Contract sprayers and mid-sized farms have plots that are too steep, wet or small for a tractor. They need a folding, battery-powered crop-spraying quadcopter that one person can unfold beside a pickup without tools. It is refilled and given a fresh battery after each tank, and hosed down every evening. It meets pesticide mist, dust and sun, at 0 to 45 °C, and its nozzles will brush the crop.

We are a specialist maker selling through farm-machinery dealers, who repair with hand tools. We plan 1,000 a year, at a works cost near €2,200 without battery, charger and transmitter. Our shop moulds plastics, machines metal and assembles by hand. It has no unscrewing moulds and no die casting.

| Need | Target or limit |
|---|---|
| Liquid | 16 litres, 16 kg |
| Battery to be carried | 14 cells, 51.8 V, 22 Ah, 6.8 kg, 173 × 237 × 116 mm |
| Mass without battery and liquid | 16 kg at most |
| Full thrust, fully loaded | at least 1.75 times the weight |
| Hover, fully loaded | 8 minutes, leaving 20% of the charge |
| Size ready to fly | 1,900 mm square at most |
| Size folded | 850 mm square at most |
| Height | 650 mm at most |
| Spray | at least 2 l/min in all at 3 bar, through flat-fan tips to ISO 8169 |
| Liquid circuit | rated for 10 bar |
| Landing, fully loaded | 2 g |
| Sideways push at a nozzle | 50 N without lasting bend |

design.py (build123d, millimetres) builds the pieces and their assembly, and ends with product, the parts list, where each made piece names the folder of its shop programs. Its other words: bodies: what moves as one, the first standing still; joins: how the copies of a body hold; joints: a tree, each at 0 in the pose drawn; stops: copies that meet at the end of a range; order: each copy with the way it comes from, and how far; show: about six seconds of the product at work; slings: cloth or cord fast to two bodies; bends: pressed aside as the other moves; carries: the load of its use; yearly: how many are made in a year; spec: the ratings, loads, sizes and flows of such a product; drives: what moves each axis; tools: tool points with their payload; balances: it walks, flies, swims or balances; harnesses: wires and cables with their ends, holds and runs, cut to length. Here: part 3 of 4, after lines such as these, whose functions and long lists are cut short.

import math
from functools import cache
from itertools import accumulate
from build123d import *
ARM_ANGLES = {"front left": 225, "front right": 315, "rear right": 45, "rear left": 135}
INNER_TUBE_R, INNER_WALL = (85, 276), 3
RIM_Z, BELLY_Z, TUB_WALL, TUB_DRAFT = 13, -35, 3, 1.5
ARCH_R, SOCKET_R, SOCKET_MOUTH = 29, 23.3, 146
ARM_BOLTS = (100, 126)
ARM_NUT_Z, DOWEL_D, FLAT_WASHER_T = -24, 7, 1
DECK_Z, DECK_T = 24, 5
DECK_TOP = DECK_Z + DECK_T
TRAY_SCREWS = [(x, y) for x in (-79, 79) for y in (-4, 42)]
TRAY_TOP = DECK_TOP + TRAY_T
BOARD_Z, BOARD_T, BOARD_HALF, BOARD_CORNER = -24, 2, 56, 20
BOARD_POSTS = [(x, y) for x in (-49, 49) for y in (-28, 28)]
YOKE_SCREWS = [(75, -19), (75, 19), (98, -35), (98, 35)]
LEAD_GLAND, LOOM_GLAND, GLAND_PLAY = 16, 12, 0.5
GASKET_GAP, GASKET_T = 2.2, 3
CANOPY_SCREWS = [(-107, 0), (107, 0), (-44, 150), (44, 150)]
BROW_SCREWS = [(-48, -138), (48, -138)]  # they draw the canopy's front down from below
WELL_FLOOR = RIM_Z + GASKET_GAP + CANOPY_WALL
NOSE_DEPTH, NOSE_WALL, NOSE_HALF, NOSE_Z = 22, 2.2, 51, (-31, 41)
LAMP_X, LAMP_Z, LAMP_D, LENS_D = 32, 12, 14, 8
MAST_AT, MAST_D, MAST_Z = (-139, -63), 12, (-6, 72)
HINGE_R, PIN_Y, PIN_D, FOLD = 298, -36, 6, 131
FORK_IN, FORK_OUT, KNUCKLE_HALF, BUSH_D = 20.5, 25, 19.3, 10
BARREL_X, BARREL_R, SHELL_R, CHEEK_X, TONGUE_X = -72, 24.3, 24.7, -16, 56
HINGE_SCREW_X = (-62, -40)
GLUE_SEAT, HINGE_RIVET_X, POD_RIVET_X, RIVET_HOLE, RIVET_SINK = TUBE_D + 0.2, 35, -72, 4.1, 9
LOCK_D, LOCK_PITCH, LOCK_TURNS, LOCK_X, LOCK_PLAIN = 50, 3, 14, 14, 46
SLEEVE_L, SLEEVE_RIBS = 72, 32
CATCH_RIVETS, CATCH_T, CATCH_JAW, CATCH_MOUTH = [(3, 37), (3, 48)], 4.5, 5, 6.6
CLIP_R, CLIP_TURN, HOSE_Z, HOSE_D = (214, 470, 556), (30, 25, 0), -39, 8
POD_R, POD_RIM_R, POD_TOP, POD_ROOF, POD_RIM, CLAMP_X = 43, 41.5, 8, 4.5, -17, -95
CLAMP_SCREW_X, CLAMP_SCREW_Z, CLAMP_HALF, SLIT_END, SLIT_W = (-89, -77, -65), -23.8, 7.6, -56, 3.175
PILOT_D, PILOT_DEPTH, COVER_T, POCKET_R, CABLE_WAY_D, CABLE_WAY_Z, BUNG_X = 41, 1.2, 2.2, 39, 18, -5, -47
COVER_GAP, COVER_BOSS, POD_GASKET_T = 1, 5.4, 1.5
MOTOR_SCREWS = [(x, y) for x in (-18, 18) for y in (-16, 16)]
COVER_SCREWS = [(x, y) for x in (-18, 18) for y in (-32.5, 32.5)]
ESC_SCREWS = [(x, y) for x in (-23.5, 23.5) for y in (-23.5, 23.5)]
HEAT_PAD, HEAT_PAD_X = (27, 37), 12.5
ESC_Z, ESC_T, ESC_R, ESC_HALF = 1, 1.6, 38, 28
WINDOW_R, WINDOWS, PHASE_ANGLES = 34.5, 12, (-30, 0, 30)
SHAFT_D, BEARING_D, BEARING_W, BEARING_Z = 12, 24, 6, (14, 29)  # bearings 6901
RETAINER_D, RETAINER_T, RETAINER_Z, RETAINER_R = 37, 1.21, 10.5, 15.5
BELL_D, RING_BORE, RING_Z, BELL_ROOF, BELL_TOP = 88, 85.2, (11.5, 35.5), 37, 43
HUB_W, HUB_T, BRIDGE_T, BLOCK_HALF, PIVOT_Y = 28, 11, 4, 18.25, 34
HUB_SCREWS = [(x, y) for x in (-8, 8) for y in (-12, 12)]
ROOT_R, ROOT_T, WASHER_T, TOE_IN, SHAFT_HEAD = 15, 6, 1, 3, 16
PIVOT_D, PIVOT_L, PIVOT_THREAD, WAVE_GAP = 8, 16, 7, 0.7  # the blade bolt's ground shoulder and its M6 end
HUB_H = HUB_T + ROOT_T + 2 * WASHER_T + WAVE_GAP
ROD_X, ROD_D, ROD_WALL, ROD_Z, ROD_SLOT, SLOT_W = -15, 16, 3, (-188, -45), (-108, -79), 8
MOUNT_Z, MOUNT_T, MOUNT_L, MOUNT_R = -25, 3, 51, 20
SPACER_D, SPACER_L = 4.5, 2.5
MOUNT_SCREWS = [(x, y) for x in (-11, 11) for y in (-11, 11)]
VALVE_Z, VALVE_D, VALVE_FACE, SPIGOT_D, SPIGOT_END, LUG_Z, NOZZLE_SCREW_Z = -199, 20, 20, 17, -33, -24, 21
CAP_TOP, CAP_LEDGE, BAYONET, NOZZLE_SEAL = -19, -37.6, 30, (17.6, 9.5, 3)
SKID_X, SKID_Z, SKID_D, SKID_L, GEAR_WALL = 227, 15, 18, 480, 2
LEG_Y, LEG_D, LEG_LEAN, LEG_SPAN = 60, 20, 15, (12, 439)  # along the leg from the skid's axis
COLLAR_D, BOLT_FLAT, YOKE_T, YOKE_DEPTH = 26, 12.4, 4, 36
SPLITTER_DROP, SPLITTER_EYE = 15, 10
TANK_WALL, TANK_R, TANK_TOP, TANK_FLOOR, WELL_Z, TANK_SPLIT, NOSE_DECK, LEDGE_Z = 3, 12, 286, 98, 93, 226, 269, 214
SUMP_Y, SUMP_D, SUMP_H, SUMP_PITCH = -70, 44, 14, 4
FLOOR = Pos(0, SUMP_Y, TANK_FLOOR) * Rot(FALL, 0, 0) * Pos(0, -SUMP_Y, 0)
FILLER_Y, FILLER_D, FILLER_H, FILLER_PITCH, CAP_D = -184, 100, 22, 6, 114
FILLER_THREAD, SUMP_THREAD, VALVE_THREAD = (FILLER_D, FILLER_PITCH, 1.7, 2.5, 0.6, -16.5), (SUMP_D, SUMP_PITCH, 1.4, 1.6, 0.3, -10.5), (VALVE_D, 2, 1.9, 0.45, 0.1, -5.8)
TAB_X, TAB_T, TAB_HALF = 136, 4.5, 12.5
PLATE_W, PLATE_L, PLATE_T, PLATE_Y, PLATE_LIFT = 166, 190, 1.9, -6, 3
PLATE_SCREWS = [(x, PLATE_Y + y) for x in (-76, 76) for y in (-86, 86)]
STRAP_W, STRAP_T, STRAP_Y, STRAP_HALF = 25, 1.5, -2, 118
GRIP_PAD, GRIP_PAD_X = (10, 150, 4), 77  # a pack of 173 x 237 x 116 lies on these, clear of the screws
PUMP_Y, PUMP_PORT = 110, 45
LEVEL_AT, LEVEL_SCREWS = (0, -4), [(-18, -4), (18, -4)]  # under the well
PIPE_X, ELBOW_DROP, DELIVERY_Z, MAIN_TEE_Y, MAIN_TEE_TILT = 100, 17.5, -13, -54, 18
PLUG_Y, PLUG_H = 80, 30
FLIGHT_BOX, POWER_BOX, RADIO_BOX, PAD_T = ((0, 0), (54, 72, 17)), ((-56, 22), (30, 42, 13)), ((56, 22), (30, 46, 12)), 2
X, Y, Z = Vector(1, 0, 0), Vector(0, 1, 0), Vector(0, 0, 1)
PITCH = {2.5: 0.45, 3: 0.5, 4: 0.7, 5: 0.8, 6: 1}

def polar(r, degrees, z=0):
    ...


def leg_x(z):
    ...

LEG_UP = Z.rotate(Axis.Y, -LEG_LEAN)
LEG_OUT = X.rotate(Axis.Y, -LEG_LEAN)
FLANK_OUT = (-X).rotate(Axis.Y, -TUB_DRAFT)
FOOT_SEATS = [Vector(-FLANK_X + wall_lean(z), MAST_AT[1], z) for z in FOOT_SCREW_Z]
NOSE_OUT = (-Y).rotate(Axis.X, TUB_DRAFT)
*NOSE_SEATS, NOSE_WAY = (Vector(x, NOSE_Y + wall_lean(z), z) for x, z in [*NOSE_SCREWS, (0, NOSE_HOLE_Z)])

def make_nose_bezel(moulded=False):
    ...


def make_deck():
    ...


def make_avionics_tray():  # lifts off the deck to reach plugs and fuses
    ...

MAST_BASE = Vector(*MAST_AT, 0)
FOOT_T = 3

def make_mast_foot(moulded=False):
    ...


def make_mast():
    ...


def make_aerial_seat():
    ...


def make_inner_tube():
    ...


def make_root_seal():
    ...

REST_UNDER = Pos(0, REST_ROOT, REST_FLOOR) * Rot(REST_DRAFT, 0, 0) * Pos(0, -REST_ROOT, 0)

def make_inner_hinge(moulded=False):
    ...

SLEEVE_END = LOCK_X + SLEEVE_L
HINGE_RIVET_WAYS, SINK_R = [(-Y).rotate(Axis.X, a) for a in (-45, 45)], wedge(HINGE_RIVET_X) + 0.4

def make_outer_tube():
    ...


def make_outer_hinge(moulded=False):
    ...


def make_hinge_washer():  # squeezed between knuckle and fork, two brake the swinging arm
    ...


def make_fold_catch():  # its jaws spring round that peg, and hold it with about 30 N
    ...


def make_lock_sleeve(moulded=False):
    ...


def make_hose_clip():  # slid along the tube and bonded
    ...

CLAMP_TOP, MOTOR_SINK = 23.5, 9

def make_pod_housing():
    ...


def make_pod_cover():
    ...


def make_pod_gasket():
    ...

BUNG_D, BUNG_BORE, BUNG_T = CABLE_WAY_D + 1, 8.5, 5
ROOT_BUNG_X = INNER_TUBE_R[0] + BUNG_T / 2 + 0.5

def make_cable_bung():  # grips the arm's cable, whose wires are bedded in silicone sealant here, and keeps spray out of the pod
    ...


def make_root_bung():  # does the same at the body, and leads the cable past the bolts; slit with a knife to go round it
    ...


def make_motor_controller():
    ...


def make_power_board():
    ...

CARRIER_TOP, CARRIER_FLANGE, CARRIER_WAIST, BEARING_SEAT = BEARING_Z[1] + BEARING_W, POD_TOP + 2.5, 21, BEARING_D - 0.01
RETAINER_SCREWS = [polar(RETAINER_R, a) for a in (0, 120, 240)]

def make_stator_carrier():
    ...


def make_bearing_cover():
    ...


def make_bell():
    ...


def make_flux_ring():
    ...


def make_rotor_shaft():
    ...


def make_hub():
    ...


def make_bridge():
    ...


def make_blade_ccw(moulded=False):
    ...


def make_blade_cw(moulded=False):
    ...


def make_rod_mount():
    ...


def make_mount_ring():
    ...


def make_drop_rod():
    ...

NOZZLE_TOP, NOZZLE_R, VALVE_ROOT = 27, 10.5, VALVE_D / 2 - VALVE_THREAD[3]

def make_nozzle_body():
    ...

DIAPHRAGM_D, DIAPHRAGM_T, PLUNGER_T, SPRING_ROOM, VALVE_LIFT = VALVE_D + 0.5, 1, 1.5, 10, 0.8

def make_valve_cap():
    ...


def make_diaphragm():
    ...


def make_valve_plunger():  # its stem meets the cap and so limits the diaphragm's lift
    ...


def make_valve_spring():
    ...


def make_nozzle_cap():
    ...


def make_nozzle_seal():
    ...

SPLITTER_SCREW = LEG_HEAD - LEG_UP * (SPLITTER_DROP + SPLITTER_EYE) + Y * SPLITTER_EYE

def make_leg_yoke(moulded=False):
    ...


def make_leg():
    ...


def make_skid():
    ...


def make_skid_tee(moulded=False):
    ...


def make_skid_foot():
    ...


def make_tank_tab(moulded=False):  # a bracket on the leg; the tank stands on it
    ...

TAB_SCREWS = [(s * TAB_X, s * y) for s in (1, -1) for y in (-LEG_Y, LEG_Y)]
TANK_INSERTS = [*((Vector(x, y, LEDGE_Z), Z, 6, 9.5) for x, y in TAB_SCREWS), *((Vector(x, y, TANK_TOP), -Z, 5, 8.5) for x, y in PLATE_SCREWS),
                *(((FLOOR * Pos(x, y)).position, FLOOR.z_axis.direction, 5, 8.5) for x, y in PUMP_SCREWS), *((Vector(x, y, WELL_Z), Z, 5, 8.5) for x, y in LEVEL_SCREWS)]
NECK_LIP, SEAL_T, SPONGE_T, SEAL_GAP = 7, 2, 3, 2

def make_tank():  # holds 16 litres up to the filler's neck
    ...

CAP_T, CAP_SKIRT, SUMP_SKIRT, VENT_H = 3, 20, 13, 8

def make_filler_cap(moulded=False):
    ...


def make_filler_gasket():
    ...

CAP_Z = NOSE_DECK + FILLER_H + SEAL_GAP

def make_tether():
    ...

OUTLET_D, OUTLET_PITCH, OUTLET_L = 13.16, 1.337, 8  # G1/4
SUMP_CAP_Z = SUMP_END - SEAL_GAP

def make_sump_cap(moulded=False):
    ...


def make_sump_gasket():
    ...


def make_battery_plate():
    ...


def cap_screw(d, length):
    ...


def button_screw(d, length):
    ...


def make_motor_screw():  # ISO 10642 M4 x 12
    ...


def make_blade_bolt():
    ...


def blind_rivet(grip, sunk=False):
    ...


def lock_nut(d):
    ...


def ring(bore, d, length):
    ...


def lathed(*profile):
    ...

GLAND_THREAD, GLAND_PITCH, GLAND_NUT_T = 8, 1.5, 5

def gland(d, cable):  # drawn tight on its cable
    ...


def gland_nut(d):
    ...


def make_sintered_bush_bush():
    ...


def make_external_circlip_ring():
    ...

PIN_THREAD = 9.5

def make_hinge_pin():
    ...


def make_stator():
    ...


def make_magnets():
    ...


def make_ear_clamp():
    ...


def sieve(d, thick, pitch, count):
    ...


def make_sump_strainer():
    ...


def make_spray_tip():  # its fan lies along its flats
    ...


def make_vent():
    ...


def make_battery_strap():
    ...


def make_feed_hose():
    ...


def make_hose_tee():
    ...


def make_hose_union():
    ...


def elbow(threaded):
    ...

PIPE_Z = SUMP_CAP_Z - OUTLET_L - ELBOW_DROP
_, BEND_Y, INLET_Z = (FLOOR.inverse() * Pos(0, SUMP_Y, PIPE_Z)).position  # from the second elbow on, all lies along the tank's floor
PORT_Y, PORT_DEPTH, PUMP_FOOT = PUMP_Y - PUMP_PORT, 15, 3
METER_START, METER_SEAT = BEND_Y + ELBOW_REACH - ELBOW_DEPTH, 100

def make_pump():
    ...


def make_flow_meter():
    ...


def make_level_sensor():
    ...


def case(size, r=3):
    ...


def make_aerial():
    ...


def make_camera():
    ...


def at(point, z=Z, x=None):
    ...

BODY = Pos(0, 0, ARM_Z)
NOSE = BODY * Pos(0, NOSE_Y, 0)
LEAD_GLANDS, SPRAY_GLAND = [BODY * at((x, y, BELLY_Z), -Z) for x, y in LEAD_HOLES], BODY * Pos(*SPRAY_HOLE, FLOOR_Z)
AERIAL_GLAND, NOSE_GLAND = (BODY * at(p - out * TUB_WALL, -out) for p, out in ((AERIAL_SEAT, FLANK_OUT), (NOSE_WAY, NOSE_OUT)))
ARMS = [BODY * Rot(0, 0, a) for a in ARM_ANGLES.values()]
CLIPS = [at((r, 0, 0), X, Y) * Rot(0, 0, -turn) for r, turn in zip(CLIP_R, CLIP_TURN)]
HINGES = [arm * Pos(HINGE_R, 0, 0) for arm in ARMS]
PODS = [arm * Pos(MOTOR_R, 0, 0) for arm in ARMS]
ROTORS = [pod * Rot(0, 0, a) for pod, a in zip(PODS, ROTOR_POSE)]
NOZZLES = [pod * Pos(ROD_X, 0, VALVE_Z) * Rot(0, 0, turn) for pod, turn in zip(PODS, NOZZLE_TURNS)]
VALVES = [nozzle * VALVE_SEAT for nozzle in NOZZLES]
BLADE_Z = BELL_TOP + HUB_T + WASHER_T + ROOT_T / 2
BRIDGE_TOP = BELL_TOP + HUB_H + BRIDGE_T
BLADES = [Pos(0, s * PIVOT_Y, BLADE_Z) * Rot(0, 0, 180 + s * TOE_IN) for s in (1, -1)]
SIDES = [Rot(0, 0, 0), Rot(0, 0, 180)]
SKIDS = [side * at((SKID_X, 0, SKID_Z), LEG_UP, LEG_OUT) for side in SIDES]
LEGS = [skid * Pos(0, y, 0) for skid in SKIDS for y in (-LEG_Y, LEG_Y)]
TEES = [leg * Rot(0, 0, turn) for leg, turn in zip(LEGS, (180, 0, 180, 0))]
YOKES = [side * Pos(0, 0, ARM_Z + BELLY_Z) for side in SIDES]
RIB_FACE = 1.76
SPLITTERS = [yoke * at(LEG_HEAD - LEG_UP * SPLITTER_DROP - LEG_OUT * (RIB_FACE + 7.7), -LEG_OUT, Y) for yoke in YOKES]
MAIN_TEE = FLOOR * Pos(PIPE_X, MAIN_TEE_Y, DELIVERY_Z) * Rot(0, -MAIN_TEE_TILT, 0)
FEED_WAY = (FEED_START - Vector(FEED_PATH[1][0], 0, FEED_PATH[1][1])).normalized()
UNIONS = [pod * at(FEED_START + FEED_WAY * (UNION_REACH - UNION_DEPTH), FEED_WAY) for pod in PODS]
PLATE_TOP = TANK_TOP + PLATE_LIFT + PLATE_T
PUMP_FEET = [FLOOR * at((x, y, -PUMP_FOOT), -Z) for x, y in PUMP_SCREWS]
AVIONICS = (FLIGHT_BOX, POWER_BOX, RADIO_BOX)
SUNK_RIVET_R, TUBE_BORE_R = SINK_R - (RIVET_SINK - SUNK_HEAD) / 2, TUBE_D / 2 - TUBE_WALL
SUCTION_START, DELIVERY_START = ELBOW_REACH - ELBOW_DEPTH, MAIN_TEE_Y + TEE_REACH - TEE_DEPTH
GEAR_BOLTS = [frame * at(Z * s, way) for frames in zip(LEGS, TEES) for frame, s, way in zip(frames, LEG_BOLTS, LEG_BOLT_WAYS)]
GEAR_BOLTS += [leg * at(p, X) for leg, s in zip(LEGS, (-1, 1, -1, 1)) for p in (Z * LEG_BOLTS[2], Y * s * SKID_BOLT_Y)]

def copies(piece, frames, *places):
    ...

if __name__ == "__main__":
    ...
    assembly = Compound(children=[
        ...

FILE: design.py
        *copies(ring(3, 4, -5), [BODY], *(Pos(x, y, RIM_Z + GASKET_GAP) for x, y in CANOPY_SCREWS), *(Pos(x, y, BOARD_Z) for x, y in BOARD_POSTS)),  # Insert M3
        *copies(ring(3, 4, -5), PODS, *(at((ROD_X + x, y, MOUNT_Z), -Z) for x, y in MOUNT_SCREWS)),  # Insert M3
        *copies(ring(4, 5, -8), YOKES, *(at((x, y, 0), -Z) for x, y in YOKE_SCREWS)),  # Insert M4
        *copies(ring(4, 5, -8), [at(p, -way) for p, way, d, _ in TANK_INSERTS if d == 5]),  # Insert M4
        *copies(ring(5, 6, -8), [at(p, -way) for p, way, d, _ in TANK_INSERTS if d == 6]),  # Insert M5
        *copies(button_screw(3, 8), [BODY], *(Pos(x, y, WELL_FLOOR) for x, y in CANOPY_SCREWS)),  # Canopy screw
        *copies(button_screw(3, 8), [BODY], *(at((x, y, RIM_Z + GASKET_GAP - TUB_WALL), -Z) for x, y in BROW_SCREWS)),  # Canopy screw
        *copies(gland(LEAD_GLAND, 7.2), LEAD_GLANDS),  # Lead gland
        *copies(gland_nut(LEAD_GLAND), LEAD_GLANDS, at((0, 0, -TUB_WALL), -Z)),  # Lead gland nut
        SPRAY_GLAND * gland(LOOM_GLAND, 5.4),  # Spray gland-1
        *copies(gland(LOOM_GLAND, 4), [AERIAL_GLAND, NOSE_GLAND]),  # Loom gland
        *copies(gland_nut(LOOM_GLAND), [SPRAY_GLAND, AERIAL_GLAND, NOSE_GLAND], at((0, 0, -TUB_WALL), -Z)),  # Loom gland nut
        BODY * Pos(0, 0, BOARD_Z) * make_power_board(),  # Power board-1
        *copies(button_screw(3, 6), [BODY], *(Pos(x, y, BOARD_Z + BOARD_T) for x, y in BOARD_POSTS)),  # Board screw
        BODY * Pos(0, 0, DECK_Z) * make_deck(),  # Deck-1
        BODY * Pos(0, 0, DECK_TOP) * make_avionics_tray(),  # Avionics tray-1
        *copies(button_screw(3, 8), [BODY], *(Pos(x, y, TRAY_TOP) for x, y in TRAY_SCREWS)),  # Tray screw
        *copies(case((28, 40, PAD_T)), [BODY], *(Pos(*p, TRAY_TOP) for p, _ in AVIONICS)),  # Damping pad
        BODY * Pos(*FLIGHT_BOX[0], TRAY_TOP + PAD_T) * case(FLIGHT_BOX[1]),  # Flight controller-1
        BODY * Pos(*POWER_BOX[0], TRAY_TOP + PAD_T) * case(POWER_BOX[1]),  # Power module-1
        BODY * Pos(*RADIO_BOX[0], TRAY_TOP + PAD_T) * case(RADIO_BOX[1]),  # Receiver-1
        NOSE * make_nose_bezel(),  # Nose bezel-1
        *copies(lathed((0, -6), (LAMP_D / 2, -6), (LAMP_D / 2, 0), (8.5, 0), (8.2, 1.5), (6.8, 1.5), (3.5, -1.5), (2.5, 0), (0, 0.5)), [NOSE], *(at((x, 1 - NOSE_DEPTH, LAMP_Z), -Y) for x in (-LAMP_X, LAMP_X))),  # Lamp
        NOSE * at((0, 1 - NOSE_DEPTH, LAMP_Z), -Y, X) * make_camera(),  # Camera-1
        *copies(ring(3, 4, -5), [BODY], *(at(p, -NOSE_OUT) for p in NOSE_SEATS)),  # Insert M3
        *copies(ring(3, 4, -5), [BODY], *(at((x, y, RIM_Z + GASKET_GAP), -Z) for x, y in BROW_SCREWS)),  # Insert M3
        *copies(button_screw(3, 8), [BODY], *(at(p - NOSE_OUT * TUB_WALL, -NOSE_OUT) for p in NOSE_SEATS)),  # Nose screw
        BODY * Pos(MAST_BASE) * make_mast_foot(),  # Mast foot-1
        *copies(button_screw(3, 12), [BODY], *(at(p + FLANK_OUT * FOOT_T, FLANK_OUT) for p in FOOT_SEATS)),  # Foot screw
        *copies(lock_nut(3), [BODY], *(at(p - FLANK_OUT * TUB_WALL, -FLANK_OUT, Y.cross(FLANK_OUT)) for p in FOOT_SEATS)),  # Nut M3
        BODY * Pos(*MAST_AT, MAST_Z[0]) * make_mast(),  # Mast-1
        BODY * Pos(*MAST_AT, MAST_Z[1]) * make_aerial_seat(),  # Aerial seat-1
        BODY * Pos(*MAST_AT, MAST_Z[1] + 2.2) * make_aerial(),  # Satellite aerial-1

        *copies(make_inner_tube(), ARMS, at((INNER_TUBE_R[0], 0, 0), X, Z)),  # Inner tube
        *copies(make_root_bung(), ARMS, at((ROOT_BUNG_X - BUNG_T / 2, 0, 0), X, Y)),  # Root bung
        *copies(make_root_seal(), ARMS, at((SOCKET_MOUTH - 0.5, 0, 0), X)),  # Root seal
        *copies(ring(4.2, DOWEL_D - 0.03, DECK_TOP - ARM_NUT_Z), ARMS, *(Pos(r, 0, ARM_NUT_Z) for r in ARM_BOLTS)),  # Arm dowel
        *copies(ring(4.3, 12, FLAT_WASHER_T), ARMS, *(Pos(r, 0, DECK_TOP) for r in ARM_BOLTS)),  # Washer M4
        *copies(ring(4.3, 12, FLAT_WASHER_T), ARMS, *(at((r, 0, ARM_NUT_Z), -Z) for r in ARM_BOLTS)),  # Washer M4
        *copies(cap_screw(4, 65), ARMS, *(Pos(r, 0, DECK_TOP + FLAT_WASHER_T) for r in ARM_BOLTS)),  # Arm bolt
        *copies(lock_nut(4), ARMS, *(at((r, 0, ARM_NUT_Z - FLAT_WASHER_T), -Z) for r in ARM_BOLTS)),  # Arm nut
        *copies(make_inner_hinge(), HINGES),  # Inner hinge
        *copies(make_fold_catch(), HINGES, REST_UNDER * Pos(0, 0, -CATCH_T)),  # Fold catch
        *copies(blind_rivet(CATCH_T + 2.4), HINGES, *(REST_UNDER * at((x, y, -CATCH_T), -Z) for x, y in CATCH_RIVETS)),  # Catch rivet
        *copies(button_screw(3, 8), HINGES, *(at((x, 0, s * BARREL_R), Z * s) for s in (1, -1) for x in HINGE_SCREW_X)),  # Hinge screw
        *copies(make_hinge_pin(), HINGES, Pos(0, PIN_Y, FORK_OUT)),  # Hinge pin
        *copies(lock_nut(5), HINGES, at((0, PIN_Y, -FORK_OUT), -Z)),  # Hinge nut
        *copies(make_outer_hinge(), HINGES),  # Outer hinge
        *copies(make_sintered_bush_bush(), HINGES, *(at((0, PIN_Y, s * KNUCKLE_HALF), -Z * s) for s in (1, -1))),  # Hinge bush
        *copies(make_hinge_washer(), HINGES, *(at((0, PIN_Y, s * KNUCKLE_HALF), Z * s) for s in (1, -1))),  # Hinge washer
        *copies(make_lock_sleeve(), HINGES, at((LOCK_X, 0, 0), X)),  # Lock sleeve
        *copies(make_outer_tube(), ARMS),  # Outer tube
        *copies(blind_rivet(SUNK_RIVET_R - TUBE_BORE_R, True), HINGES, *(at(X * HINGE_RIVET_X + way * SUNK_RIVET_R, way) for way in HINGE_RIVET_WAYS)),  # Hinge rivet
        *copies(blind_rivet(CLAMP_TOP - TUBE_BORE_R), PODS, Pos(POD_RIVET_X, 0, CLAMP_TOP)),  # Pod rivet
        *copies(make_hose_clip(), ARMS, *CLIPS),  # Hose clip

        *copies(make_pod_housing(), PODS),  # Pod housing
        *copies(cap_screw(3, 16), PODS, *(at((x, -CLAMP_HALF, CLAMP_SCREW_Z), -Y) for x in CLAMP_SCREW_X)),  # Clamp screw
        *copies(make_cable_bung(), PODS, at((BUNG_X - BUNG_T / 2, 0, CABLE_WAY_Z), X)),  # Cable bung
        *copies(ring(4.6, 6.4, 3), PODS, *(Pos(polar(WINDOW_R, a, POD_ROOF)) for a in PHASE_ANGLES)),  # Lead seal
        *copies(make_pod_gasket(), PODS, Pos(0, 0, POD_RIM - COVER_GAP)),  # Pod gasket
        *copies(make_pod_cover(), PODS, Pos(0, 0, POD_RIM)),  # Pod cover
        *copies(button_screw(3, 8), PODS, *(at((x, y, POD_RIM - COVER_GAP - COVER_T), -Z) for x, y in COVER_SCREWS)),  # Cover screw

        *copies(make_motor_controller(), PODS, at((0, 0, ESC_Z), -Z, X)),  # Motor controller
        *copies(button_screw(3, 6), PODS, *(at((x, y, ESC_Z - ESC_T), -Z) for x, y in ESC_SCREWS)),  # Controller screw
        *copies(case((*HEAT_PAD, POD_ROOF - ESC_Z + 0.5), 1), PODS, Pos(HEAT_PAD_X, 0, ESC_Z)),  # Thermal pad
        *copies(make_stator_carrier(), PODS),  # Stator carrier
        *copies(make_motor_screw(), PODS, *(at((x, y, POD_ROOF), -Z) for x, y in MOTOR_SCREWS)),  # Motor screw
        *copies(make_stator(), PODS),  # Stator
        *copies(ring(16.4, BEARING_D, BEARING_W), PODS, *(Pos(0, 0, z) for z in BEARING_Z)),  # Bearing outer ring
        *copies(ring(SHAFT_D, 15.8, BEARING_W), ROTORS, *(Pos(0, 0, z) for z in BEARING_Z)),  # Bearing inner ring
        *copies(make_bearing_cover(), PODS, Pos(0, 0, RETAINER_Z - RETAINER_T)),  # Bearing cover
        *copies(button_screw(2.5, 6), PODS, *(at(p + Z * (RETAINER_Z - RETAINER_T), -Z) for p in RETAINER_SCREWS)),  # Bearing cover screw
        *copies(make_rotor_shaft(), ROTORS),  # Rotor shaft
        *copies(make_external_circlip_ring(), ROTORS, Pos(0, 0, BEARING_Z[0] - 1)),  # Circlip
        *copies(ring(SHAFT_D + 0.1, 15.6, BELL_ROOF - CARRIER_TOP), ROTORS, Pos(0, 0, CARRIER_TOP)),  # Rotor spacer
        *copies(make_bell(), ROTORS),  # Bell
        *copies(make_flux_ring(), ROTORS, Pos(0, 0, RING_Z[0])),  # Flux ring
        *copies(make_magnets(), ROTORS),  # Rotor magnets
        *copies(make_hub(), ROTORS, Pos(0, 0, BELL_TOP)),  # Propeller hub
        *copies(make_bridge(), ROTORS, Pos(0, 0, BELL_TOP + HUB_H)),  # Hub bridge
        *copies(button_screw(3, 30), ROTORS, *(Pos(x, y, BRIDGE_TOP) for x, y in HUB_SCREWS)),  # Hub screw
        *copies(make_blade_bolt(), ROTORS, *(Pos(0, s * PIVOT_Y, BRIDGE_TOP) for s in (1, -1))),  # Blade bolt
        *copies(ring(PIVOT_D + 0.2, 22, WASHER_T), ROTORS, *(at((0, s * PIVOT_Y, BLADE_Z + t * ROOT_T / 2), Z * t) for t in (-1, 1) for s in (1, -1))),  # Friction washer
        *copies(ring(8.4, 16, 0.5), ROTORS, *(Pos(0, s * PIVOT_Y, BELL_TOP + HUB_H - WAVE_GAP) for s in (1, -1))),  # Wave washer
        *copies(ring(PIVOT_D + 0.02, BUSH_D, ROOT_T), ROTORS, *(Pos(0, s * PIVOT_Y, BLADE_Z - ROOT_T / 2) for s in (1, -1))),  # Blade bush
        *copies(make_blade_ccw(), ROTORS[0::2], *BLADES),  # Blade CCW
        *copies(make_blade_cw(), ROTORS[1::2], *BLADES),  # Blade CW

        *copies(make_rod_mount(), PODS, Pos(ROD_X, 0, MOUNT_Z)),  # Rod mount
        *copies(ring(3.2, SPACER_D, SPACER_L), PODS, *(Pos(ROD_X + x, y, MOUNT_Z - SPACER_L) for x, y in MOUNT_SCREWS)),  # Mount spacer
        *copies(make_mount_ring(), PODS, Pos(ROD_X, 0, MOUNT_Z - SPACER_L - RETAINER_T)),  # Mount ring
        *copies(button_screw(3, 8), PODS, *(at((ROD_X + x, y, MOUNT_Z - SPACER_L - RETAINER_T), -Z) for x, y in MOUNT_SCREWS)),  # Mount screw
        *copies(make_ear_clamp(), PODS, Pos(ROD_X, 0, MOUNT_Z - MOUNT_L + 0.5)),  # Ear clamp
        *copies(make_drop_rod(), PODS, Pos(ROD_X, 0, ROD_Z[0])),  # Drop rod
        *copies(make_nozzle_body(), NOZZLES),  # Nozzle body
        *copies(button_screw(3, 5), NOZZLES, at((0, NOZZLE_R - 0.5, NOZZLE_SCREW_Z), Y)),  # Nozzle screw
        *copies(make_diaphragm(), VALVES),  # Diaphragm
        *copies(make_valve_plunger(), VALVES, Pos(0, 0, DIAPHRAGM_T)),  # Valve plunger
        *copies(make_valve_spring(), VALVES, Pos(0, 0, DIAPHRAGM_T + PLUNGER_T)),  # Valve spring
        *copies(make_valve_cap(), VALVES),  # Valve cap
        *copies(make_nozzle_seal(), NOZZLES, Pos(0, 0, CAP_LEDGE + 2)),  # Nozzle seal
        *copies(sieve(10, 1, 2, 3), NOZZLES, Pos(0, 0, CAP_LEDGE + 2)),  # Tip strainer
        *copies(make_spray_tip(), NOZZLES, Pos(0, 0, CAP_LEDGE)),  # Spray tip
        *copies(make_nozzle_cap(), NOZZLES, Rot(0, 0, 90 - BAYONET)),  # Nozzle cap
        *copies(make_feed_hose(), PODS),  # Feed hose
        *copies(ring(5.8, 6.8, 5), PODS, Pos(ROD_X, 0, ROD_Z[0] + 1.5)),  # Hose ferrule
        *copies(make_hose_union(), UNIONS),  # Hose union

        *copies(make_leg_yoke(), YOKES),  # Leg yoke
        *copies(cap_screw(4, 12), YOKES, *(at((x, y, -YOKE_T), -Z) for x, y in YOKE_SCREWS)),  # Yoke screw
        *copies(make_leg(), LEGS, Pos(0, 0, LEG_SPAN[0])),  # Leg
        *copies(make_skid_tee(), TEES),  # Skid tee
        *copies(make_skid(), SKIDS, at((0, -SKID_L / 2, 0), Y, X)),  # Skid
        *copies(make_skid_foot(), SKIDS, *(at((0, s * SKID_L / 2, 0), Y * s) for s in (-1, 1))),  # Skid foot
        *copies(cap_screw(4, 30), GEAR_BOLTS, Pos(0, 0, BOLT_FLAT)),  # Gear bolt
        *copies(lock_nut(4), GEAR_BOLTS, at((0, 0, -BOLT_FLAT), -Z)),  # Gear nut
        *copies(make_tank_tab(), SIDES, *(Pos(leg_x(LEDGE_Z), y, LEDGE_Z) for y in (-LEG_Y, LEG_Y))),  # Tank tab

        make_tank(),  # Tank-1
        *copies(ring(5.3, 15, FLAT_WASHER_T), [at((x, y, LEDGE_Z - TAB_T), -Z) for x, y in TAB_SCREWS]),  # Washer M5
        *copies(cap_screw(5, 12), [at((x, y, LEDGE_Z - TAB_T - FLAT_WASHER_T), -Z) for x, y in TAB_SCREWS]),  # Tab screw
        Pos(0, FILLER_Y, CAP_Z) * make_filler_cap(),  # Filler cap-1
        Pos(0, FILLER_Y, CAP_Z - SPONGE_T) * make_filler_gasket(),  # Filler gasket-1
        Pos(0, FILLER_Y, CAP_Z + VENT_H) * make_vent(),  # Vent-1
        Pos(0, FILLER_Y, NOSE_DECK) * make_tether(),  # Tether-1
        Pos(0, PLATE_Y, TANK_TOP + PLATE_LIFT) * make_battery_plate(),  # Battery plate-1
        *copies(ring(4.3, 12, PLATE_LIFT), [Pos(x, y, TANK_TOP) for x, y in PLATE_SCREWS]),  # Plate spacer
        *copies(ring(4.3, 12, FLAT_WASHER_T), [Pos(x, y, PLATE_TOP) for x, y in PLATE_SCREWS]),  # Washer M4
        *copies(button_screw(4, 12), [Pos(x, y, PLATE_TOP + FLAT_WASHER_T) for x, y in PLATE_SCREWS]),  # Plate screw
        *copies(case(GRIP_PAD, 2), [Pos(s * GRIP_PAD_X, PLATE_Y, PLATE_TOP) for s in (1, -1)]),  # Battery pad
        Pos(0, STRAP_Y, PLATE_TOP) * make_battery_strap(),  # Battery strap-1
        Pos(0, PLUG_Y, PLATE_TOP) * case((13, 24, PLUG_H), 5),  # Battery plug-1
        Pos(0, SUMP_Y, SUMP_CAP_Z) * make_sump_cap(),  # Sump cap-1
        Pos(0, SUMP_Y, SUMP_CAP_Z) * make_sump_gasket(),  # Sump gasket-1
        Pos(0, SUMP_Y, SUMP_CAP_Z) * make_sump_strainer(),  # Sump strainer-1
        Pos(0, SUMP_Y, PIPE_Z) * elbow(True),  # Outlet elbow-1
        at((SUCTION_START, SUMP_Y, PIPE_Z), X) * ring(8, 12, PIPE_X - 2 * SUCTION_START),  # Suction hose-1
        FLOOR * at((PIPE_X, BEND_Y, INLET_Z), Y, -X) * elbow(False),  # Union elbow-1
        FLOOR * at((PIPE_X, METER_START, INLET_Z), Y) * make_flow_meter(),  # Flow meter-1
        FLOOR * at((PIPE_X, METER_START + METER_SEAT, INLET_Z), Y) * ring(8, 12, PORT_Y + PORT_DEPTH - METER_START - METER_SEAT),  # Inlet hose-1
        FLOOR * Pos(0, PUMP_Y, 0) * make_pump(),  # Pump-1
        Pos(*LEVEL_AT, WELL_Z) * make_level_sensor(),  # Level sensor-1
        *copies(ring(4.3, 12, FLAT_WASHER_T), PUMP_FEET),  # Washer M4
        *copies(cap_screw(4, 10), PUMP_FEET, Pos(0, 0, FLAT_WASHER_T)),  # Pump screw
        *copies(cap_screw(4, 10), [at((x, y, WELL_Z - PUMP_FOOT), -Z) for x, y in LEVEL_SCREWS]),  # Pump screw
        FLOOR * at((PIPE_X, DELIVERY_START, DELIVERY_Z), Y) * ring(5, HOSE_D, PORT_Y + PORT_DEPTH - DELIVERY_START),  # Delivery hose-1
        *copies(make_hose_tee(), [*SPLITTERS, MAIN_TEE]),  # Hose tee
        *copies(cap_screw(3, 25), SPLITTERS, Pos(SPLITTER_EYE, SPLITTER_EYE, 7.7)),  # Tee screw
        *copies(lock_nut(3), YOKES, at(SPLITTER_SCREW + LEG_OUT * RIB_FACE, LEG_OUT)),  # Nut M3
    ])


# ---- Pieces, joints and order of assembly

def spot(frame, *point):
    return [round(v, 3) for v in (frame * Pos(*point)).position]


def aim(frame, *way):
    return [round(v, 5) for v in (frame * Pos(*way)).position - frame.position]


def nth(piece, k, each=1):
    """The copies of a piece on arm, side or leg k."""
    return [f"{piece}-{k * each + i + 1}" for i in range(each)]


def thread(male, d, pitch, start, end):
    return {"male": male, "d": d, "pitch": pitch, "from": list(start), "to": list(end)}


def put(names, way=None, travel=40, **more):
    return {"put": [names] if isinstance(names, str) else names, **({"from": list(way), "travel": travel} if way is not None else {}), **more}


def unit(name, material, finish, grams, **more):
    return {"bought": name, "material": material, "finish": finish, "grams": grams, **more}


NYLON, ALLOY, BLACK, ANODISED, RUBBER = "PA6-GF30", "aluminium 6061-T6", "black plastic", "black anodised", "black rubber"
MADE = {
    "Body tub": (NYLON, BLACK), "Canopy": ("PC-ABS", "#d0121f plastic"), "Canopy gasket": ("foam", RUBBER), "Nose bezel": ("PC-ABS", BLACK),
    "Power board": ("FR4", BLACK), "Deck": ("phenolic laminate", BLACK), "Mast foot": (NYLON, BLACK), "Mast": (ALLOY, ANODISED), "Aerial seat": (NYLON, BLACK),
    "Inner tube": (ALLOY, ANODISED), "Root seal": ("rubber EPDM", RUBBER), "Inner hinge": (NYLON, BLACK), "Outer hinge": (NYLON, BLACK), "Lock sleeve": (NYLON, "#2e2e30 plastic"),
    "Hose clip": ("PA6", BLACK), "Pod housing": (ALLOY, ANODISED), "Pod cover": (NYLON, BLACK), "Cable bung": ("rubber EPDM", RUBBER), "Motor controller": ("FR4", "green plastic"),
    "Stator carrier": (ALLOY, "aluminium"), "Bearing cover": ("aluminium 5052-H32", "aluminium"), "Rotor shaft": ("stainless steel 420", "stainless steel"), "Bell": (ALLOY, ANODISED),
    "Flux ring": ("mild steel S235", "black paint"), "Propeller hub": ("aluminium 7075-T6", ANODISED), "Hub bridge": ("aluminium 7075-T6", ANODISED),
    "Blade CCW": (NYLON, "#2b2e30 plastic"), "Blade CW": (NYLON, "#2b2e30 plastic"), "Rod mount": ("silicone", RUBBER), "Drop rod": (ALLOY, ANODISED),
    "Nozzle body": ("acetal (POM)", BLACK), "Diaphragm": ("rubber FKM", RUBBER), "Valve plunger": ("acetal (POM)", "white plastic"), "Valve spring": ("stainless steel 304", "stainless steel"),
    "Valve cap": ("acetal (POM)", BLACK), "Nozzle seal": ("rubber EPDM", RUBBER), "Nozzle cap": ("acetal (POM)", "#f2d80c plastic"),
    "Leg yoke": (NYLON, BLACK), "Leg": (ALLOY, ANODISED), "Skid tee": (NYLON, BLACK), "Skid": (ALLOY, ANODISED), "Skid foot": ("rubber EPDM", RUBBER), "Tank tab": (NYLON, BLACK),
    "Avionics tray": ("phenolic laminate", BLACK), "Fold catch": ("TPU", RUBBER), "Tank": ("HDPE", "white plastic"), "Filler cap": ("PP", BLACK),
    "Filler gasket": ("foam", RUBBER), "Tether": ("rubber EPDM", RUBBER), "Battery plate": ("aluminium 5052-H32", "dark grey anodised"), "Sump cap": ("PP", BLACK),
    "Sump gasket": ("foam", RUBBER), "Root bung": ("rubber EPDM", RUBBER), "Hinge washer": ("rubber NBR", RUBBER), "Pod gasket": ("foam", RUBBER), "Mount ring": ("aluminium 5052-H32", ANODISED),
}
THREADS = {
    "Outer hinge": [thread(True, LOCK_D, LOCK_PITCH, X * (LOCK_X + LOCK_PLAIN), X * (SLEEVE_END - 2))],
    "Lock sleeve": [thread(False, LOCK_D, LOCK_PITCH, Z * LOCK_PLAIN, Z * SLEEVE_L)],
    "Sump cap": [thread(False, OUTLET_D, OUTLET_PITCH, Z * -OUTLET_L, Z * 0)],
}
STANDARD = {
    "Canopy screw": "ISO7380 M3x8", "Board screw": "ISO7380 M3x6", "Nose screw": "ISO7380 M3x8", "Foot screw": "ISO7380 M3x12", "Nut M3": "ISO10511 M3",
    "Arm bolt": "ISO4762 M4x65", "Arm nut": "ISO10511 M4", "Hinge screw": "ISO7380 M3x8", "Hinge nut": "ISO7040 M5", "Clamp screw": "ISO4762 M3x16",
    "Cover screw": "ISO7380 M3x8", "Controller screw": "ISO7380 M3x6", "Motor screw": "ISO10642 M4x12", "Bearing cover screw": "ISO7380 M2.5x6",
    "Bearing outer ring": "BEARING 6901", "Bearing inner ring": "BEARING 6901", "Hub screw": "ISO7380 M3x30", "Wave washer": "DIN137 M8", "Mount screw": "ISO7380 M3x8",
    "Nozzle screw": "ISO7380 M3x5", "Yoke screw": "ISO4762 M4x12", "Gear bolt": "ISO4762 M4x30", "Gear nut": "ISO10511 M4", "Tab screw": "ISO4762 M5x12",
    "Plate screw": "ISO7380 M4x12", "Pump screw": "ISO4762 M4x10", "Tee screw": "ISO4762 M3x25", "Tray screw": "ISO7380 M3x8",
}
MOTOR = "frameless brushless outrunner motor 8120, 36 slots 42 poles, 105 KV, 61 V 80 A peak"
BOUGHT = {
    "Insert M3": {"bought": "INSERT M3x5"}, "Insert M4": {"bought": "INSERT M4x8"}, "Insert M5": {"bought": "INSERT M5x8"},
    **{name: {"bought": f"GLAND M{d}", "finish": BLACK} for name, d in (("Lead gland", LEAD_GLAND), ("Spray gland", LOOM_GLAND), ("Loom gland", LOOM_GLAND))},
    **{name: unit(f"nylon gland lock nut M{d} x 1.5", "PA6", BLACK, grams, threads=[thread(False, d, GLAND_PITCH, Z * 0, Z * GLAND_NUT_T)])
       for name, d, grams in (("Lead gland nut", LEAD_GLAND, 1.3), ("Loom gland nut", LOOM_GLAND, 0.8))},
    "Lead seal": unit("silicone sleeve 3.5 x 6.5, cut to 3", "silicone", RUBBER, 0.1), "Mount spacer": unit("brass spacer 3.2 x 4.5 x 2.5", "brass", "brass", 0.2),
    "Blade bush": unit("wrapped composite bush 8 x 10 x 6", "mild steel strip with sintered bronze and PTFE lining", "tin-plated steel", 1.3),
    "Blade bolt": unit("low-head shoulder screw 8 x 16, M6 with locking patch, 10.9, ground", "alloy steel", "nickel", 10, threads=[thread(True, 6, PITCH[6], Z * -PIVOT_L, Z * (-PIVOT_L - PIVOT_THREAD))]),
    **{name: unit(f"blind rivet {size}, closed end, stainless", "stainless steel", "blackened steel", grams, set=True) for name, size, grams in (
        ("Hinge rivet", "4 x 12, countersunk, grip 6.5 to 8.5", 1.4), ("Pod rivet", "4 x 10, dome, grip 4.5 to 6.5", 1.4), ("Catch rivet", "4 x 12, dome, grip 6.5 to 8.5", 1.6))},
    "Arm dowel": unit("stainless spacer sleeve 4.2 x 7 h9 x 53", "stainless steel", "stainless steel", 10),
    "Washer M4": unit("large washer ISO7093 M4, 12 x 1", "stainless steel", "blackened steel", 0.8), "Washer M5": unit("large washer ISO7093 M5, 15 x 1", "stainless steel", "blackened steel", 1.2),
    "Battery strap": unit("hook-and-loop webbing strap 25 x 720 with buckle", "fabric", RUBBER, 22), "Battery pad": unit("self-adhesive rubber strip 10 x 4, cut to 150", "rubber EPDM", RUBBER, 7),
    "Hose ferrule": unit("stainless crimp ferrule for 6 mm hose", "stainless steel", "stainless steel", 0.4),
    "Damping pad": unit("self-adhesive foam damping pad 28 x 40 x 2", "foam", "grey rubber", 0.6),
    "Flight controller": unit("agricultural flight controller with gyros, accelerometers and barometer, 5 V 3 W", "aluminium", "aluminium", 90),
    "Power module": unit("power module, 11 to 65 V in, 5 V 3 A and 12 V 2 A out, with resettable fuse", "aluminium", ANODISED, 40),
    "Receiver": unit("2.4 GHz radio receiver and video link with built-in aerials, 5 V 3 W", "ABS", BLACK, 25),
    "Lamp": unit("LED spot lamp 14 mm, 12 V 1 W, potted, IP67", "aluminium", "#e6e0b4 plastic", 4), "Camera": unit("1080p camera module 14 x 14, 5 V 1 W, potted with its lead, IP67", "ABS", BLACK, 4),
    "Satellite aerial": unit("GNSS aerial with compass and status lamp, 5 V 0.5 W, CAN", "ABS", "white plastic", 45),
    "Hinge pin": unit("shoulder screw ISO 7379 6 x 50, M5", "stainless steel", "stainless steel", 15, threads=[thread(True, 5, PITCH[5], Z * -2 * FORK_OUT, Z * (-2 * FORK_OUT - PIN_THREAD))]),
    "Hinge bush": unit("sintered bronze bush 6 x 10 x 10", "sintered bronze SINT-A50, oil-soaked", "bronze", 3.32),
    "Outer tube": unit("roll-wrapped 3K carbon fibre tube 40 x 37, cut to 317 and drilled", "carbon fibre", "#222224 plastic", 89),
    "Thermal pad": unit("self-adhesive acrylic thermal gap pad 27 x 37 x 4, 3 W/mK", "acrylic rubber", "grey rubber", 8),
    "Stator": unit(MOTOR, "electrical steel", "copper", 340), "Rotor magnets": unit(MOTOR, "NdFeB", "nickel", 60),
    "Circlip": unit("shaft circlip DIN 471 12 x 1, groove 11.5 x 1.1", "spring steel", "blackened spring steel", 0.5),
    "Rotor spacer": unit("stainless shim ring 12 x 15.6 x 2", "stainless steel", "stainless steel", 1.2), "Friction washer": unit("PTFE washer 8.2 x 22 x 1", "PTFE", BLACK, 0.7),
    "Ear clamp": unit("stainless one-ear hose clamp 19", "stainless steel", "stainless steel", 2),
    "Tip strainer": unit("nozzle strainer disc 10, 50 mesh", "stainless steel", "stainless steel", 0.6), "Spray tip": unit("flat-fan spray tip 110-015", "acetal (POM)", "orange plastic", 1.3),
    "Feed hose": unit("PU hose 6 x 4", "TPU", "clear", 3, flexible=True, tube=6), "Hose union": unit("push-in reducing union 8 to 6, 10 bar", "PBT", BLACK, 6),
    "Vent": unit("snap-in duckbill vent valve 6, lets in 5 l/min of air at 10 mbar", "PP", BLACK, 1), "Plate spacer": unit("nylon spacer 4.3 x 12 x 3", "PA6", BLACK, 0.3),
    "Battery plug": unit("anti-spark battery plug QS8-S, 110 A, 300 A peak, 500 V", "PA6", BLACK, 25), "Sump strainer": unit("strainer thimble 26 x 45, 30 mesh", "stainless steel", "stainless steel", 8),
    "Outlet elbow": unit("male push-in elbow G1/4 with captive O-ring, for 12 mm hose, 10 bar", "PBT", BLACK, 27, threads=[thread(True, OUTLET_D, OUTLET_PITCH, Z * ELBOW_DROP, Z * (ELBOW_DROP + 7))]),
    "Suction hose": unit("PU hose 12 x 8", "TPU", "clear", 6), "Inlet hose": unit("PU hose 12 x 8, short", "TPU", "clear", 3), "Union elbow": unit("push-in union elbow 12, 10 bar", "PBT", BLACK, 22),
    "Flow meter": unit("turbine flow meter 0.3 to 8 l/min, 12 mm stem and push-in port, 5 V", "acetal (POM)", BLACK, 60),
    "Pump": unit("brushless diaphragm pump with controller, 44 to 61 V 60 W, 5 l/min, 10 bar", "PA6", BLACK, 390),
    "Level sensor": unit("capacitive liquid level sensor, 5 V", "ABS", BLACK, 12), "Delivery hose": unit("PU hose 8 x 5", "TPU", "clear", 4),
    "Hose tee": unit("push-in union tee 8, 10 bar", "PBT", BLACK, 13),
}
pieces = {name: {"folder": name.lower().replace(" ", "_"), "material": material, "finish": finish, **({"threads": THREADS[name]} if name in THREADS else {})} for name, (material, finish) in MADE.items()}
pieces |= {name: {"bought": size, "finish": "stainless steel"} for name, size in STANDARD.items()} | BOUGHT

bodies = {"airframe": ["Body tub-1"], "filler cap": ["Filler cap-1", "Filler gasket-1", "Vent-1"]}
joints = [{"name": "filler", "type": "screw", "on": "airframe", "moves": "filler cap", "at": [0, FILLER_Y, CAP_Z], "axis": [0, 0, 1], "pitch": FILLER_PITCH, "range": [0, 1260], "comes_out": True}]
stops = [{"joint": "filler", "at": 0, "between": ["Filler gasket-1", "Tank-1"]}]
joins = [
    *([insert, "Body tub-1", "press"] for insert in nth("Insert M3", 0, 8) + nth("Insert M4", 0, 8)),
    *([insert, "Tank-1", "press"] for insert in nth("Insert M4", 0, 18)[8:] + nth("Insert M5", 0, 4)),
    *([insert, "Nose bezel-1", "press"] for insert in nth("Insert M3", 12, 2)), *([insert, "Canopy-1", "press"] for insert in nth("Insert M3", 13, 2)), ["Canopy gasket-1", "Body tub-1", "glue"],
    *([f"Damping pad-{k + 1}", other, "glue"] for k, box in enumerate(("Flight controller-1", "Power module-1", "Receiver-1")) for other in (box, "Avionics tray-1")),
    *([name, "Nose bezel-1", "glue"] for name in ("Lamp-1", "Lamp-2", "Camera-1")),
    ["Mast-1", "Mast foot-1", "glue"], ["Mast-1", "Aerial seat-1", "glue"], ["Satellite aerial-1", "Aerial seat-1", "glue"],
    *([pad, "Battery plate-1", "glue"] for pad in nth("Battery pad", 0, 2)), ["Battery strap-1", "Battery plate-1", "tie"],
    *([foot, f"Skid-{k + 1}", "press"] for k in range(2) for foot in nth("Skid foot", k, 2)),
    ["Tether-1", "Tank-1", "press"], ["Vent-1", "Filler cap-1", "snap"], ["Filler gasket-1", "Filler cap-1", "press"], ["Sump strainer-1", "Sump gasket-1", "press"], ["Battery plug-1", "Battery plate-1", "rests"],
    *([a, b, "press"] for a, b in (("Suction hose-1", "Outlet elbow-1"), ("Suction hose-1", "Union elbow-1"), ("Flow meter-1", "Union elbow-1"), ("Inlet hose-1", "Flow meter-1"),
                                   ("Inlet hose-1", "Pump-1"), ("Delivery hose-1", "Pump-1"), ("Delivery hose-1", "Hose tee-3"))),
]
drives, inner_arm_steps, outer_arm_steps, nozzle_steps, propeller_steps = [], [], [], [], []
ON_ARM = {"Outer hinge": 1, "Hinge bush": 2, "Hinge washer": 2, "Outer tube": 1, "Pod housing": 1, "Clamp screw": 3, "Cable bung": 1, "Pod cover": 1, "Cover screw": 4, "Motor controller": 1, "Controller screw": 4,
          "Thermal pad": 1, "Stator carrier": 1, "Motor screw": 4, "Stator": 1, "Bearing outer ring": 2, "Bearing cover": 1, "Bearing cover screw": 3, "Rod mount": 1, "Mount screw": 4,
          "Ear clamp": 1, "Drop rod": 1, "Nozzle body": 1, "Nozzle screw": 1, "Nozzle seal": 1, "Tip strainer": 1,
          "Spray tip": 1, "Nozzle cap": 1, "Feed hose": 1, "Hose ferrule": 1, "Hose union": 1, "Lead seal": 3, "Pod gasket": 1, "Mount spacer": 4, "Mount ring": 1, "Hinge rivet": 2, "Pod rivet": 1}
ON_ROTOR = {"Bell": 1, "Rotor shaft": 1, "Bearing inner ring": 2, "Circlip": 1, "Rotor spacer": 1, "Flux ring": 1, "Rotor magnets": 1, "Propeller hub": 1, "Hub bridge": 1, "Hub screw": 4,
            "Blade bolt": 2, "Friction washer": 4, "Wave washer": 2}

for k, (side, hinge, pod, rotor) in enumerate(zip(ARM_ANGLES, HINGES, PODS, ROTORS)):
    n = k + 1
    out, back, valve_out = aim(pod, X), aim(pod, -X), aim(VALVES[k], Z)
    blades, washers = nth("Blade CW" if k % 2 else "Blade CCW", k // 2, 2), nth("Friction washer", k, 4)
    bushes, outers, inners, inserts = nth("Hinge bush", k, 2), nth("Bearing outer ring", k, 2), nth("Bearing inner ring", k, 2), nth("Insert M3", k + 2, 4)
    clips, brakes, seals, eyes = nth("Hose clip", k, 3), nth("Hinge washer", k, 2), nth("Lead seal", k, 3), nth("Blade bush", k, 2)
    bodies[f"{side} arm"] = [name for piece, each in ON_ARM.items() for name in nth(piece, k, each)] + inserts + clips[1:]
    bodies[f"{side} sleeve"] = [f"Lock sleeve-{n}"]
    bodies[f"{side} valve cap"] = valve = [f"{piece}-{n}" for piece in ("Valve cap", "Valve spring", "Valve plunger", "Diaphragm")]
    bodies[f"{side} rotor"] = [name for piece, each in ON_ROTOR.items() for name in nth(piece, k, each)]
    joints += [
        {"name": f"{side} fold", "type": "hinge", "on": "airframe", "moves": f"{side} arm", "at": spot(hinge, 0, PIN_Y, 0), "axis": [0, 0, -1], "range": [0, FOLD], "after": {f"{side} lock": 360 * LOCK_TURNS},
         "holds_by": [brakes[0], f"Inner hinge-{n}"]},
        # Off its thread the sleeve stays captive on the tube
        {"name": f"{side} lock", "type": "screw", "on": f"{side} arm", "moves": f"{side} sleeve", "at": spot(hinge, LOCK_X, 0, 0), "axis": out, "pitch": LOCK_PITCH, "range": [0, 360 * LOCK_TURNS], "comes_out": True},
        {"name": f"{side} rotor", "type": "hinge", "on": f"{side} arm", "moves": f"{side} rotor", "at": spot(pod, 0, 0, BEARING_Z[1]), "axis": [0, 0, -1 if k % 2 else 1]},
        {"name": f"{side} valve cap", "type": "screw", "on": f"{side} arm", "moves": f"{side} valve cap", "at": spot(VALVES[k], 0, 0, 0), "axis": valve_out, "pitch": VALVE_THREAD[1], "range": [0, 1440], "comes_out": True},
    ]
    stops += [{"joint": f"{side} fold", "at": 0, "between": [f"Outer hinge-{n}", f"Inner hinge-{n}"]}, {"joint": f"{side} fold", "at": FOLD, "between": [f"Pod housing-{n}", f"Inner hinge-{(k - 1) % 4 + 1}"]},
              {"joint": f"{side} lock", "at": 0, "between": [f"Lock sleeve-{n}", f"Inner hinge-{n}"]}, {"joint": f"{side} valve cap", "at": 0, "between": [f"Diaphragm-{n}", f"Nozzle body-{n}"]}]
    for letter, blade, washer, eye, s in zip("AB", blades, washers, eyes, (1, -1)):
        name = f"{side} blade {letter}"
        bodies[name] = [blade, eye]
        joins.append([eye, blade, "press"])
        propeller_steps.append({"group": name, "steps": [put(blade), put(eye, Z)]})
        joints.append({"name": name, "type": "hinge", "on": f"{side} rotor", "moves": name, "at": spot(rotor, 0, s * PIVOT_Y, BLADE_Z), "axis": [0, 0, -s], "range": [0, 180 + 2 * TOE_IN], "holds_by": [washer, blade]})
        stops += [{"joint": name, "at": end, "between": [blade, f"Propeller hub-{n}"]} for end in joints[-1]["range"]]
    # 0.091 N m an ampere: 40 A (33 A rms in each phase) in a loaded hover at 2,900 rpm, 80 A at full thrust.
    drives.append({"joint": f"{side} rotor", "by": [f"Stator-{n}", f"Rotor magnets-{n}"], "rated": 3.6, "peak": 7.2, "speed": 25000})
    joins += [[f"{a}-{n}", f"{b}-{n}", how] for a, b, how in (
        ("Root seal", "Inner tube", "press"), ("Inner tube", "Inner hinge", "glue"), ("Outer tube", "Outer hinge", "glue"), ("Pod housing", "Outer tube", "clamp"), ("Stator", "Stator carrier", "glue"),
        ("Rotor shaft", "Bell", "press"), ("Bell", "Flux ring", "glue"), ("Rotor magnets", "Flux ring", "glue"), ("Circlip", "Rotor shaft", "snap"), ("Drop rod", "Rod mount", "press"),
        ("Ear clamp", "Rod mount", "crimp"), ("Feed hose", "Nozzle body", "press"), ("Feed hose", "Hose union", "press"), ("Thermal pad", "Pod housing", "glue"), ("Nozzle cap", "Nozzle body", "snap"),
        ("Cable bung", "Pod housing", "press"), ("Diaphragm", "Valve cap", "press"), ("Root bung", "Inner tube", "press"), ("Hose ferrule", "Feed hose", "crimp"), ("Tip strainer", "Nozzle seal", "press"),
        ("Nozzle seal", "Nozzle cap", "press"))]
    joins += [[name, f"{host}-{n}", how] for names, host, how in ((bushes, "Outer hinge", "press"), (outers, "Stator carrier", "press"), (inners, "Rotor shaft", "press"), (inserts, "Pod cover", "press"),
                                                                  (clips[:1], "Inner tube", "glue"), (clips[1:], "Outer tube", "glue"), (brakes, "Outer hinge", "glue"), (seals, "Pod housing", "press"),
                                                                  (nth("Catch rivet", k, 2), "Inner hinge", "stake"), (nth("Hinge rivet", k, 2) + nth("Pod rivet", k), "Outer tube", "stake")) for name in names]
    inner_arm_steps += [
        {"group": f"{side} stub", "steps": [put(f"Inner tube-{n}"), put(f"Inner hinge-{n}", out, 60), put(nth("Hinge screw", 2 * k, 2), Z), put(nth("Hinge screw", 2 * k + 1, 2), -Z),
                                            put(f"Fold catch-{n}", aim(hinge * REST_UNDER, -Z)), put(nth("Catch rivet", k, 2), aim(hinge * REST_UNDER, -Z)), put(clips[0], back, 140), put(f"Root seal-{n}", back, 95)]},
        put(f"@{side} stub", out, 80)]
    outer_arm_steps += [
        {"group": f"{side} bell", "steps": [put(f"Bell-{n}"), put(f"Rotor shaft-{n}", Z), put(f"Flux ring-{n}", -Z), put(f"Rotor magnets-{n}", -Z), put(f"Rotor spacer-{n}", -Z)]},
        # A tube through the carrier backs the upper inner ring while the shaft is pressed in; the lower bearing follows, pushed on both its rings
        {"group": f"{side} motor", "steps": [put(f"Stator carrier-{n}"), put([outers[1], inners[1]], Z), put(f"Stator-{n}", Z), put(f"@{side} bell", Z), put([outers[0], inners[0]], -Z),
                                             put(f"Circlip-{n}", -Z), put(f"Bearing cover-{n}", -Z), put(nth("Bearing cover screw", k, 3), -Z)]},
        {"group": f"{side} pod", "steps": [put(f"Pod housing-{n}"), put(seals, Z), put(f"@{side} motor", Z), put(nth("Motor screw", k, 4), -Z, 60), put(f"Thermal pad-{n}", -Z), put(f"Motor controller-{n}", -Z),
                                           put(nth("Controller screw", k, 4), -Z, 50), put(f"Cable bung-{n}", back, 60)]},
        {"group": f"{side} boom", "steps": [put(f"Outer hinge-{n}"), put(bushes[0], Z), put(bushes[1], -Z), put(brakes[0], Z), put(brakes[1], -Z),
                                            put(f"Outer tube-{n}", out, 80), *(put(name, aim(hinge, way)) for name, way in zip(nth("Hinge rivet", k, 2), HINGE_RIVET_WAYS)),
                                            put(f"Lock sleeve-{n}", out, 340), put(clips[1], out, 180), put(clips[2], out, 90),
                                            put(f"@{side} pod", out, 60), put(f"Pod rivet-{n}", Z), put(nth("Clamp screw", k, 3), aim(pod, -Y), 60)]},
        put(f"@{side} boom", out, 90), put(f"Hinge pin-{n}", Z, 70), put(f"Hinge nut-{n}", -Z), put(f"Root bung-{n}", back, 15)]
    nozzle_steps += [
        {"group": f"{side} tip", "steps": [put(f"Nozzle cap-{n}"), put(f"Spray tip-{n}", Z), put(f"Nozzle seal-{n}", Z), put(f"Tip strainer-{n}", Z)]},
        {"group": f"{side} cover", "steps": [put(f"Pod cover-{n}"), put(inserts, -Z), put(f"Pod gasket-{n}", Z)]},
        put(f"@{side} cover", -Z), put(nth("Cover screw", k, 4), -Z), put(f"Rod mount-{n}", -Z), put(nth("Mount spacer", k, 4), -Z), put(f"Mount ring-{n}", -Z, 60),
        put(nth("Mount screw", k, 4), -Z), put(f"Ear clamp-{n}", -Z), put(f"Drop rod-{n}", -Z),
        # The hose is drawn out below the rod while its ferrule is crimped on the nipple
        put(f"Feed hose-{n}", in_place="threaded"), put(f"Hose ferrule-{n}", -Z), put(f"Nozzle body-{n}", -Z), put(f"Nozzle screw-{n}", aim(NOZZLES[k], Y)), put(f"Hose union-{n}", aim(pod, FEED_WAY), 12),
        {"group": f"{side} valve", "steps": [put(valve[0]), *(put(name, aim(VALVES[k], -Z), 25) for name in valve[1:])]}, put(f"@{side} valve", valve_out, 12, lead=VALVE_THREAD[1], at=spot(VALVES[k], 0, 0, 0)),
        put(f"@{side} tip", -Z, turn={"at": spot(NOZZLES[k], 0, 0, 0), "axis": [0, 0, 1], "angle": 2 * BAYONET})]
    propeller_steps += [put(f"Propeller hub-{n}", Z), put(washers[:2], Z), *(put(f"@{side} blade {letter}", Z) for letter in ("AB" if k % 2 else "BA")), put(washers[2:], Z),
                        put(nth("Wave washer", k, 2), Z), put(f"Hub bridge-{n}", Z), put(nth("Hub screw", k, 4), Z), put(nth("Blade bolt", k, 2), Z)]


def gear_bolt_steps(numbers):
    return [step for i in numbers for step in (put(f"Gear bolt-{i}", aim(GEAR_BOLTS[i - 1], Z), 35), put(f"Gear nut-{i}", aim(GEAR_BOLTS[i - 1], -Z), 7))]


def leg_steps(k):
    down = aim(SKIDS[k], -Z)
    return [put(nth("Leg", k, 2), down), put(nth("Tank tab", k, 2), down, 210), *gear_bolt_steps(4 * k + i for i in (9, 11, 2, 4))]


order = [
    put("Body tub-1"), put(nth("Insert M3", 0, 8), Z, 70), put(nth("Insert M4", 0, 8), -Z),
    *(step for name, nut, frame in zip((*nth("Lead gland", 0, 2), "Spray gland-1", *nth("Loom gland", 0, 2)), nth("Lead gland nut", 0, 2) + nth("Loom gland nut", 0, 3),
                                       (*LEAD_GLANDS, SPRAY_GLAND, AERIAL_GLAND, NOSE_GLAND)) for step in (put(name, aim(frame, Z), 10), put(nut, aim(frame, -Z), 10))),
    {"group": "nose", "steps": [put("Nose bezel-1"), put(nth("Insert M3", 12, 2), -NOSE_OUT), put(nth("Lamp", 0, 2), -Y), put("Camera-1", Y)]},
    put("@nose", -Y), put(nth("Nose screw", 0, 2), -NOSE_OUT, 20),
    put("Mast foot-1", FLANK_OUT), put(nth("Foot screw", 0, 2), FLANK_OUT), put(nth("Nut M3", 0, 2), -FLANK_OUT, 10),

    put("Mast-1", Z), put("Aerial seat-1", Z), put("Satellite aerial-1", Z),
    put("Power board-1", Z, 70), put(nth("Board screw", 0, 4), Z, 70),
    *inner_arm_steps, *outer_arm_steps,
    put("Deck-1", Z), put(nth("Arm dowel", 0, 8), Z, 70), put(nth("Washer M4", 0, 8), Z), put(nth("Arm bolt", 0, 8), Z, 70), put(nth("Washer M4", 1, 8), -Z), put(nth("Arm nut", 0, 8), -Z),
    put("Avionics tray-1", Z), put(nth("Tray screw", 0, 4), Z),
    put(nth("Damping pad", 0, 3), Z), put(["Flight controller-1", "Power module-1", "Receiver-1"], Z),
    *(step for k, yoke in enumerate(YOKES) for step in (
        put(f"Leg yoke-{k + 1}", -Z), put(nth("Yoke screw", k, 4), -Z, 20), put(f"Hose tee-{k + 1}", aim(yoke, -LEG_UP)), put(f"Tee screw-{k + 1}", aim(yoke, -LEG_OUT), 30), put(f"Nut M3-{k + 3}", aim(yoke, LEG_OUT), 20))),
    {"group": "sump", "steps": [put("Sump cap-1"), put("Sump gasket-1", Z), put("Sump strainer-1", Z), put("Outlet elbow-1", -Z)]},
    {"group": "cap", "steps": [put("Filler cap-1"), put("Filler gasket-1", -Z)]},
    {"group": "canopy", "steps": [put("Canopy-1"), put(nth("Insert M3", 13, 2), -Z)]},
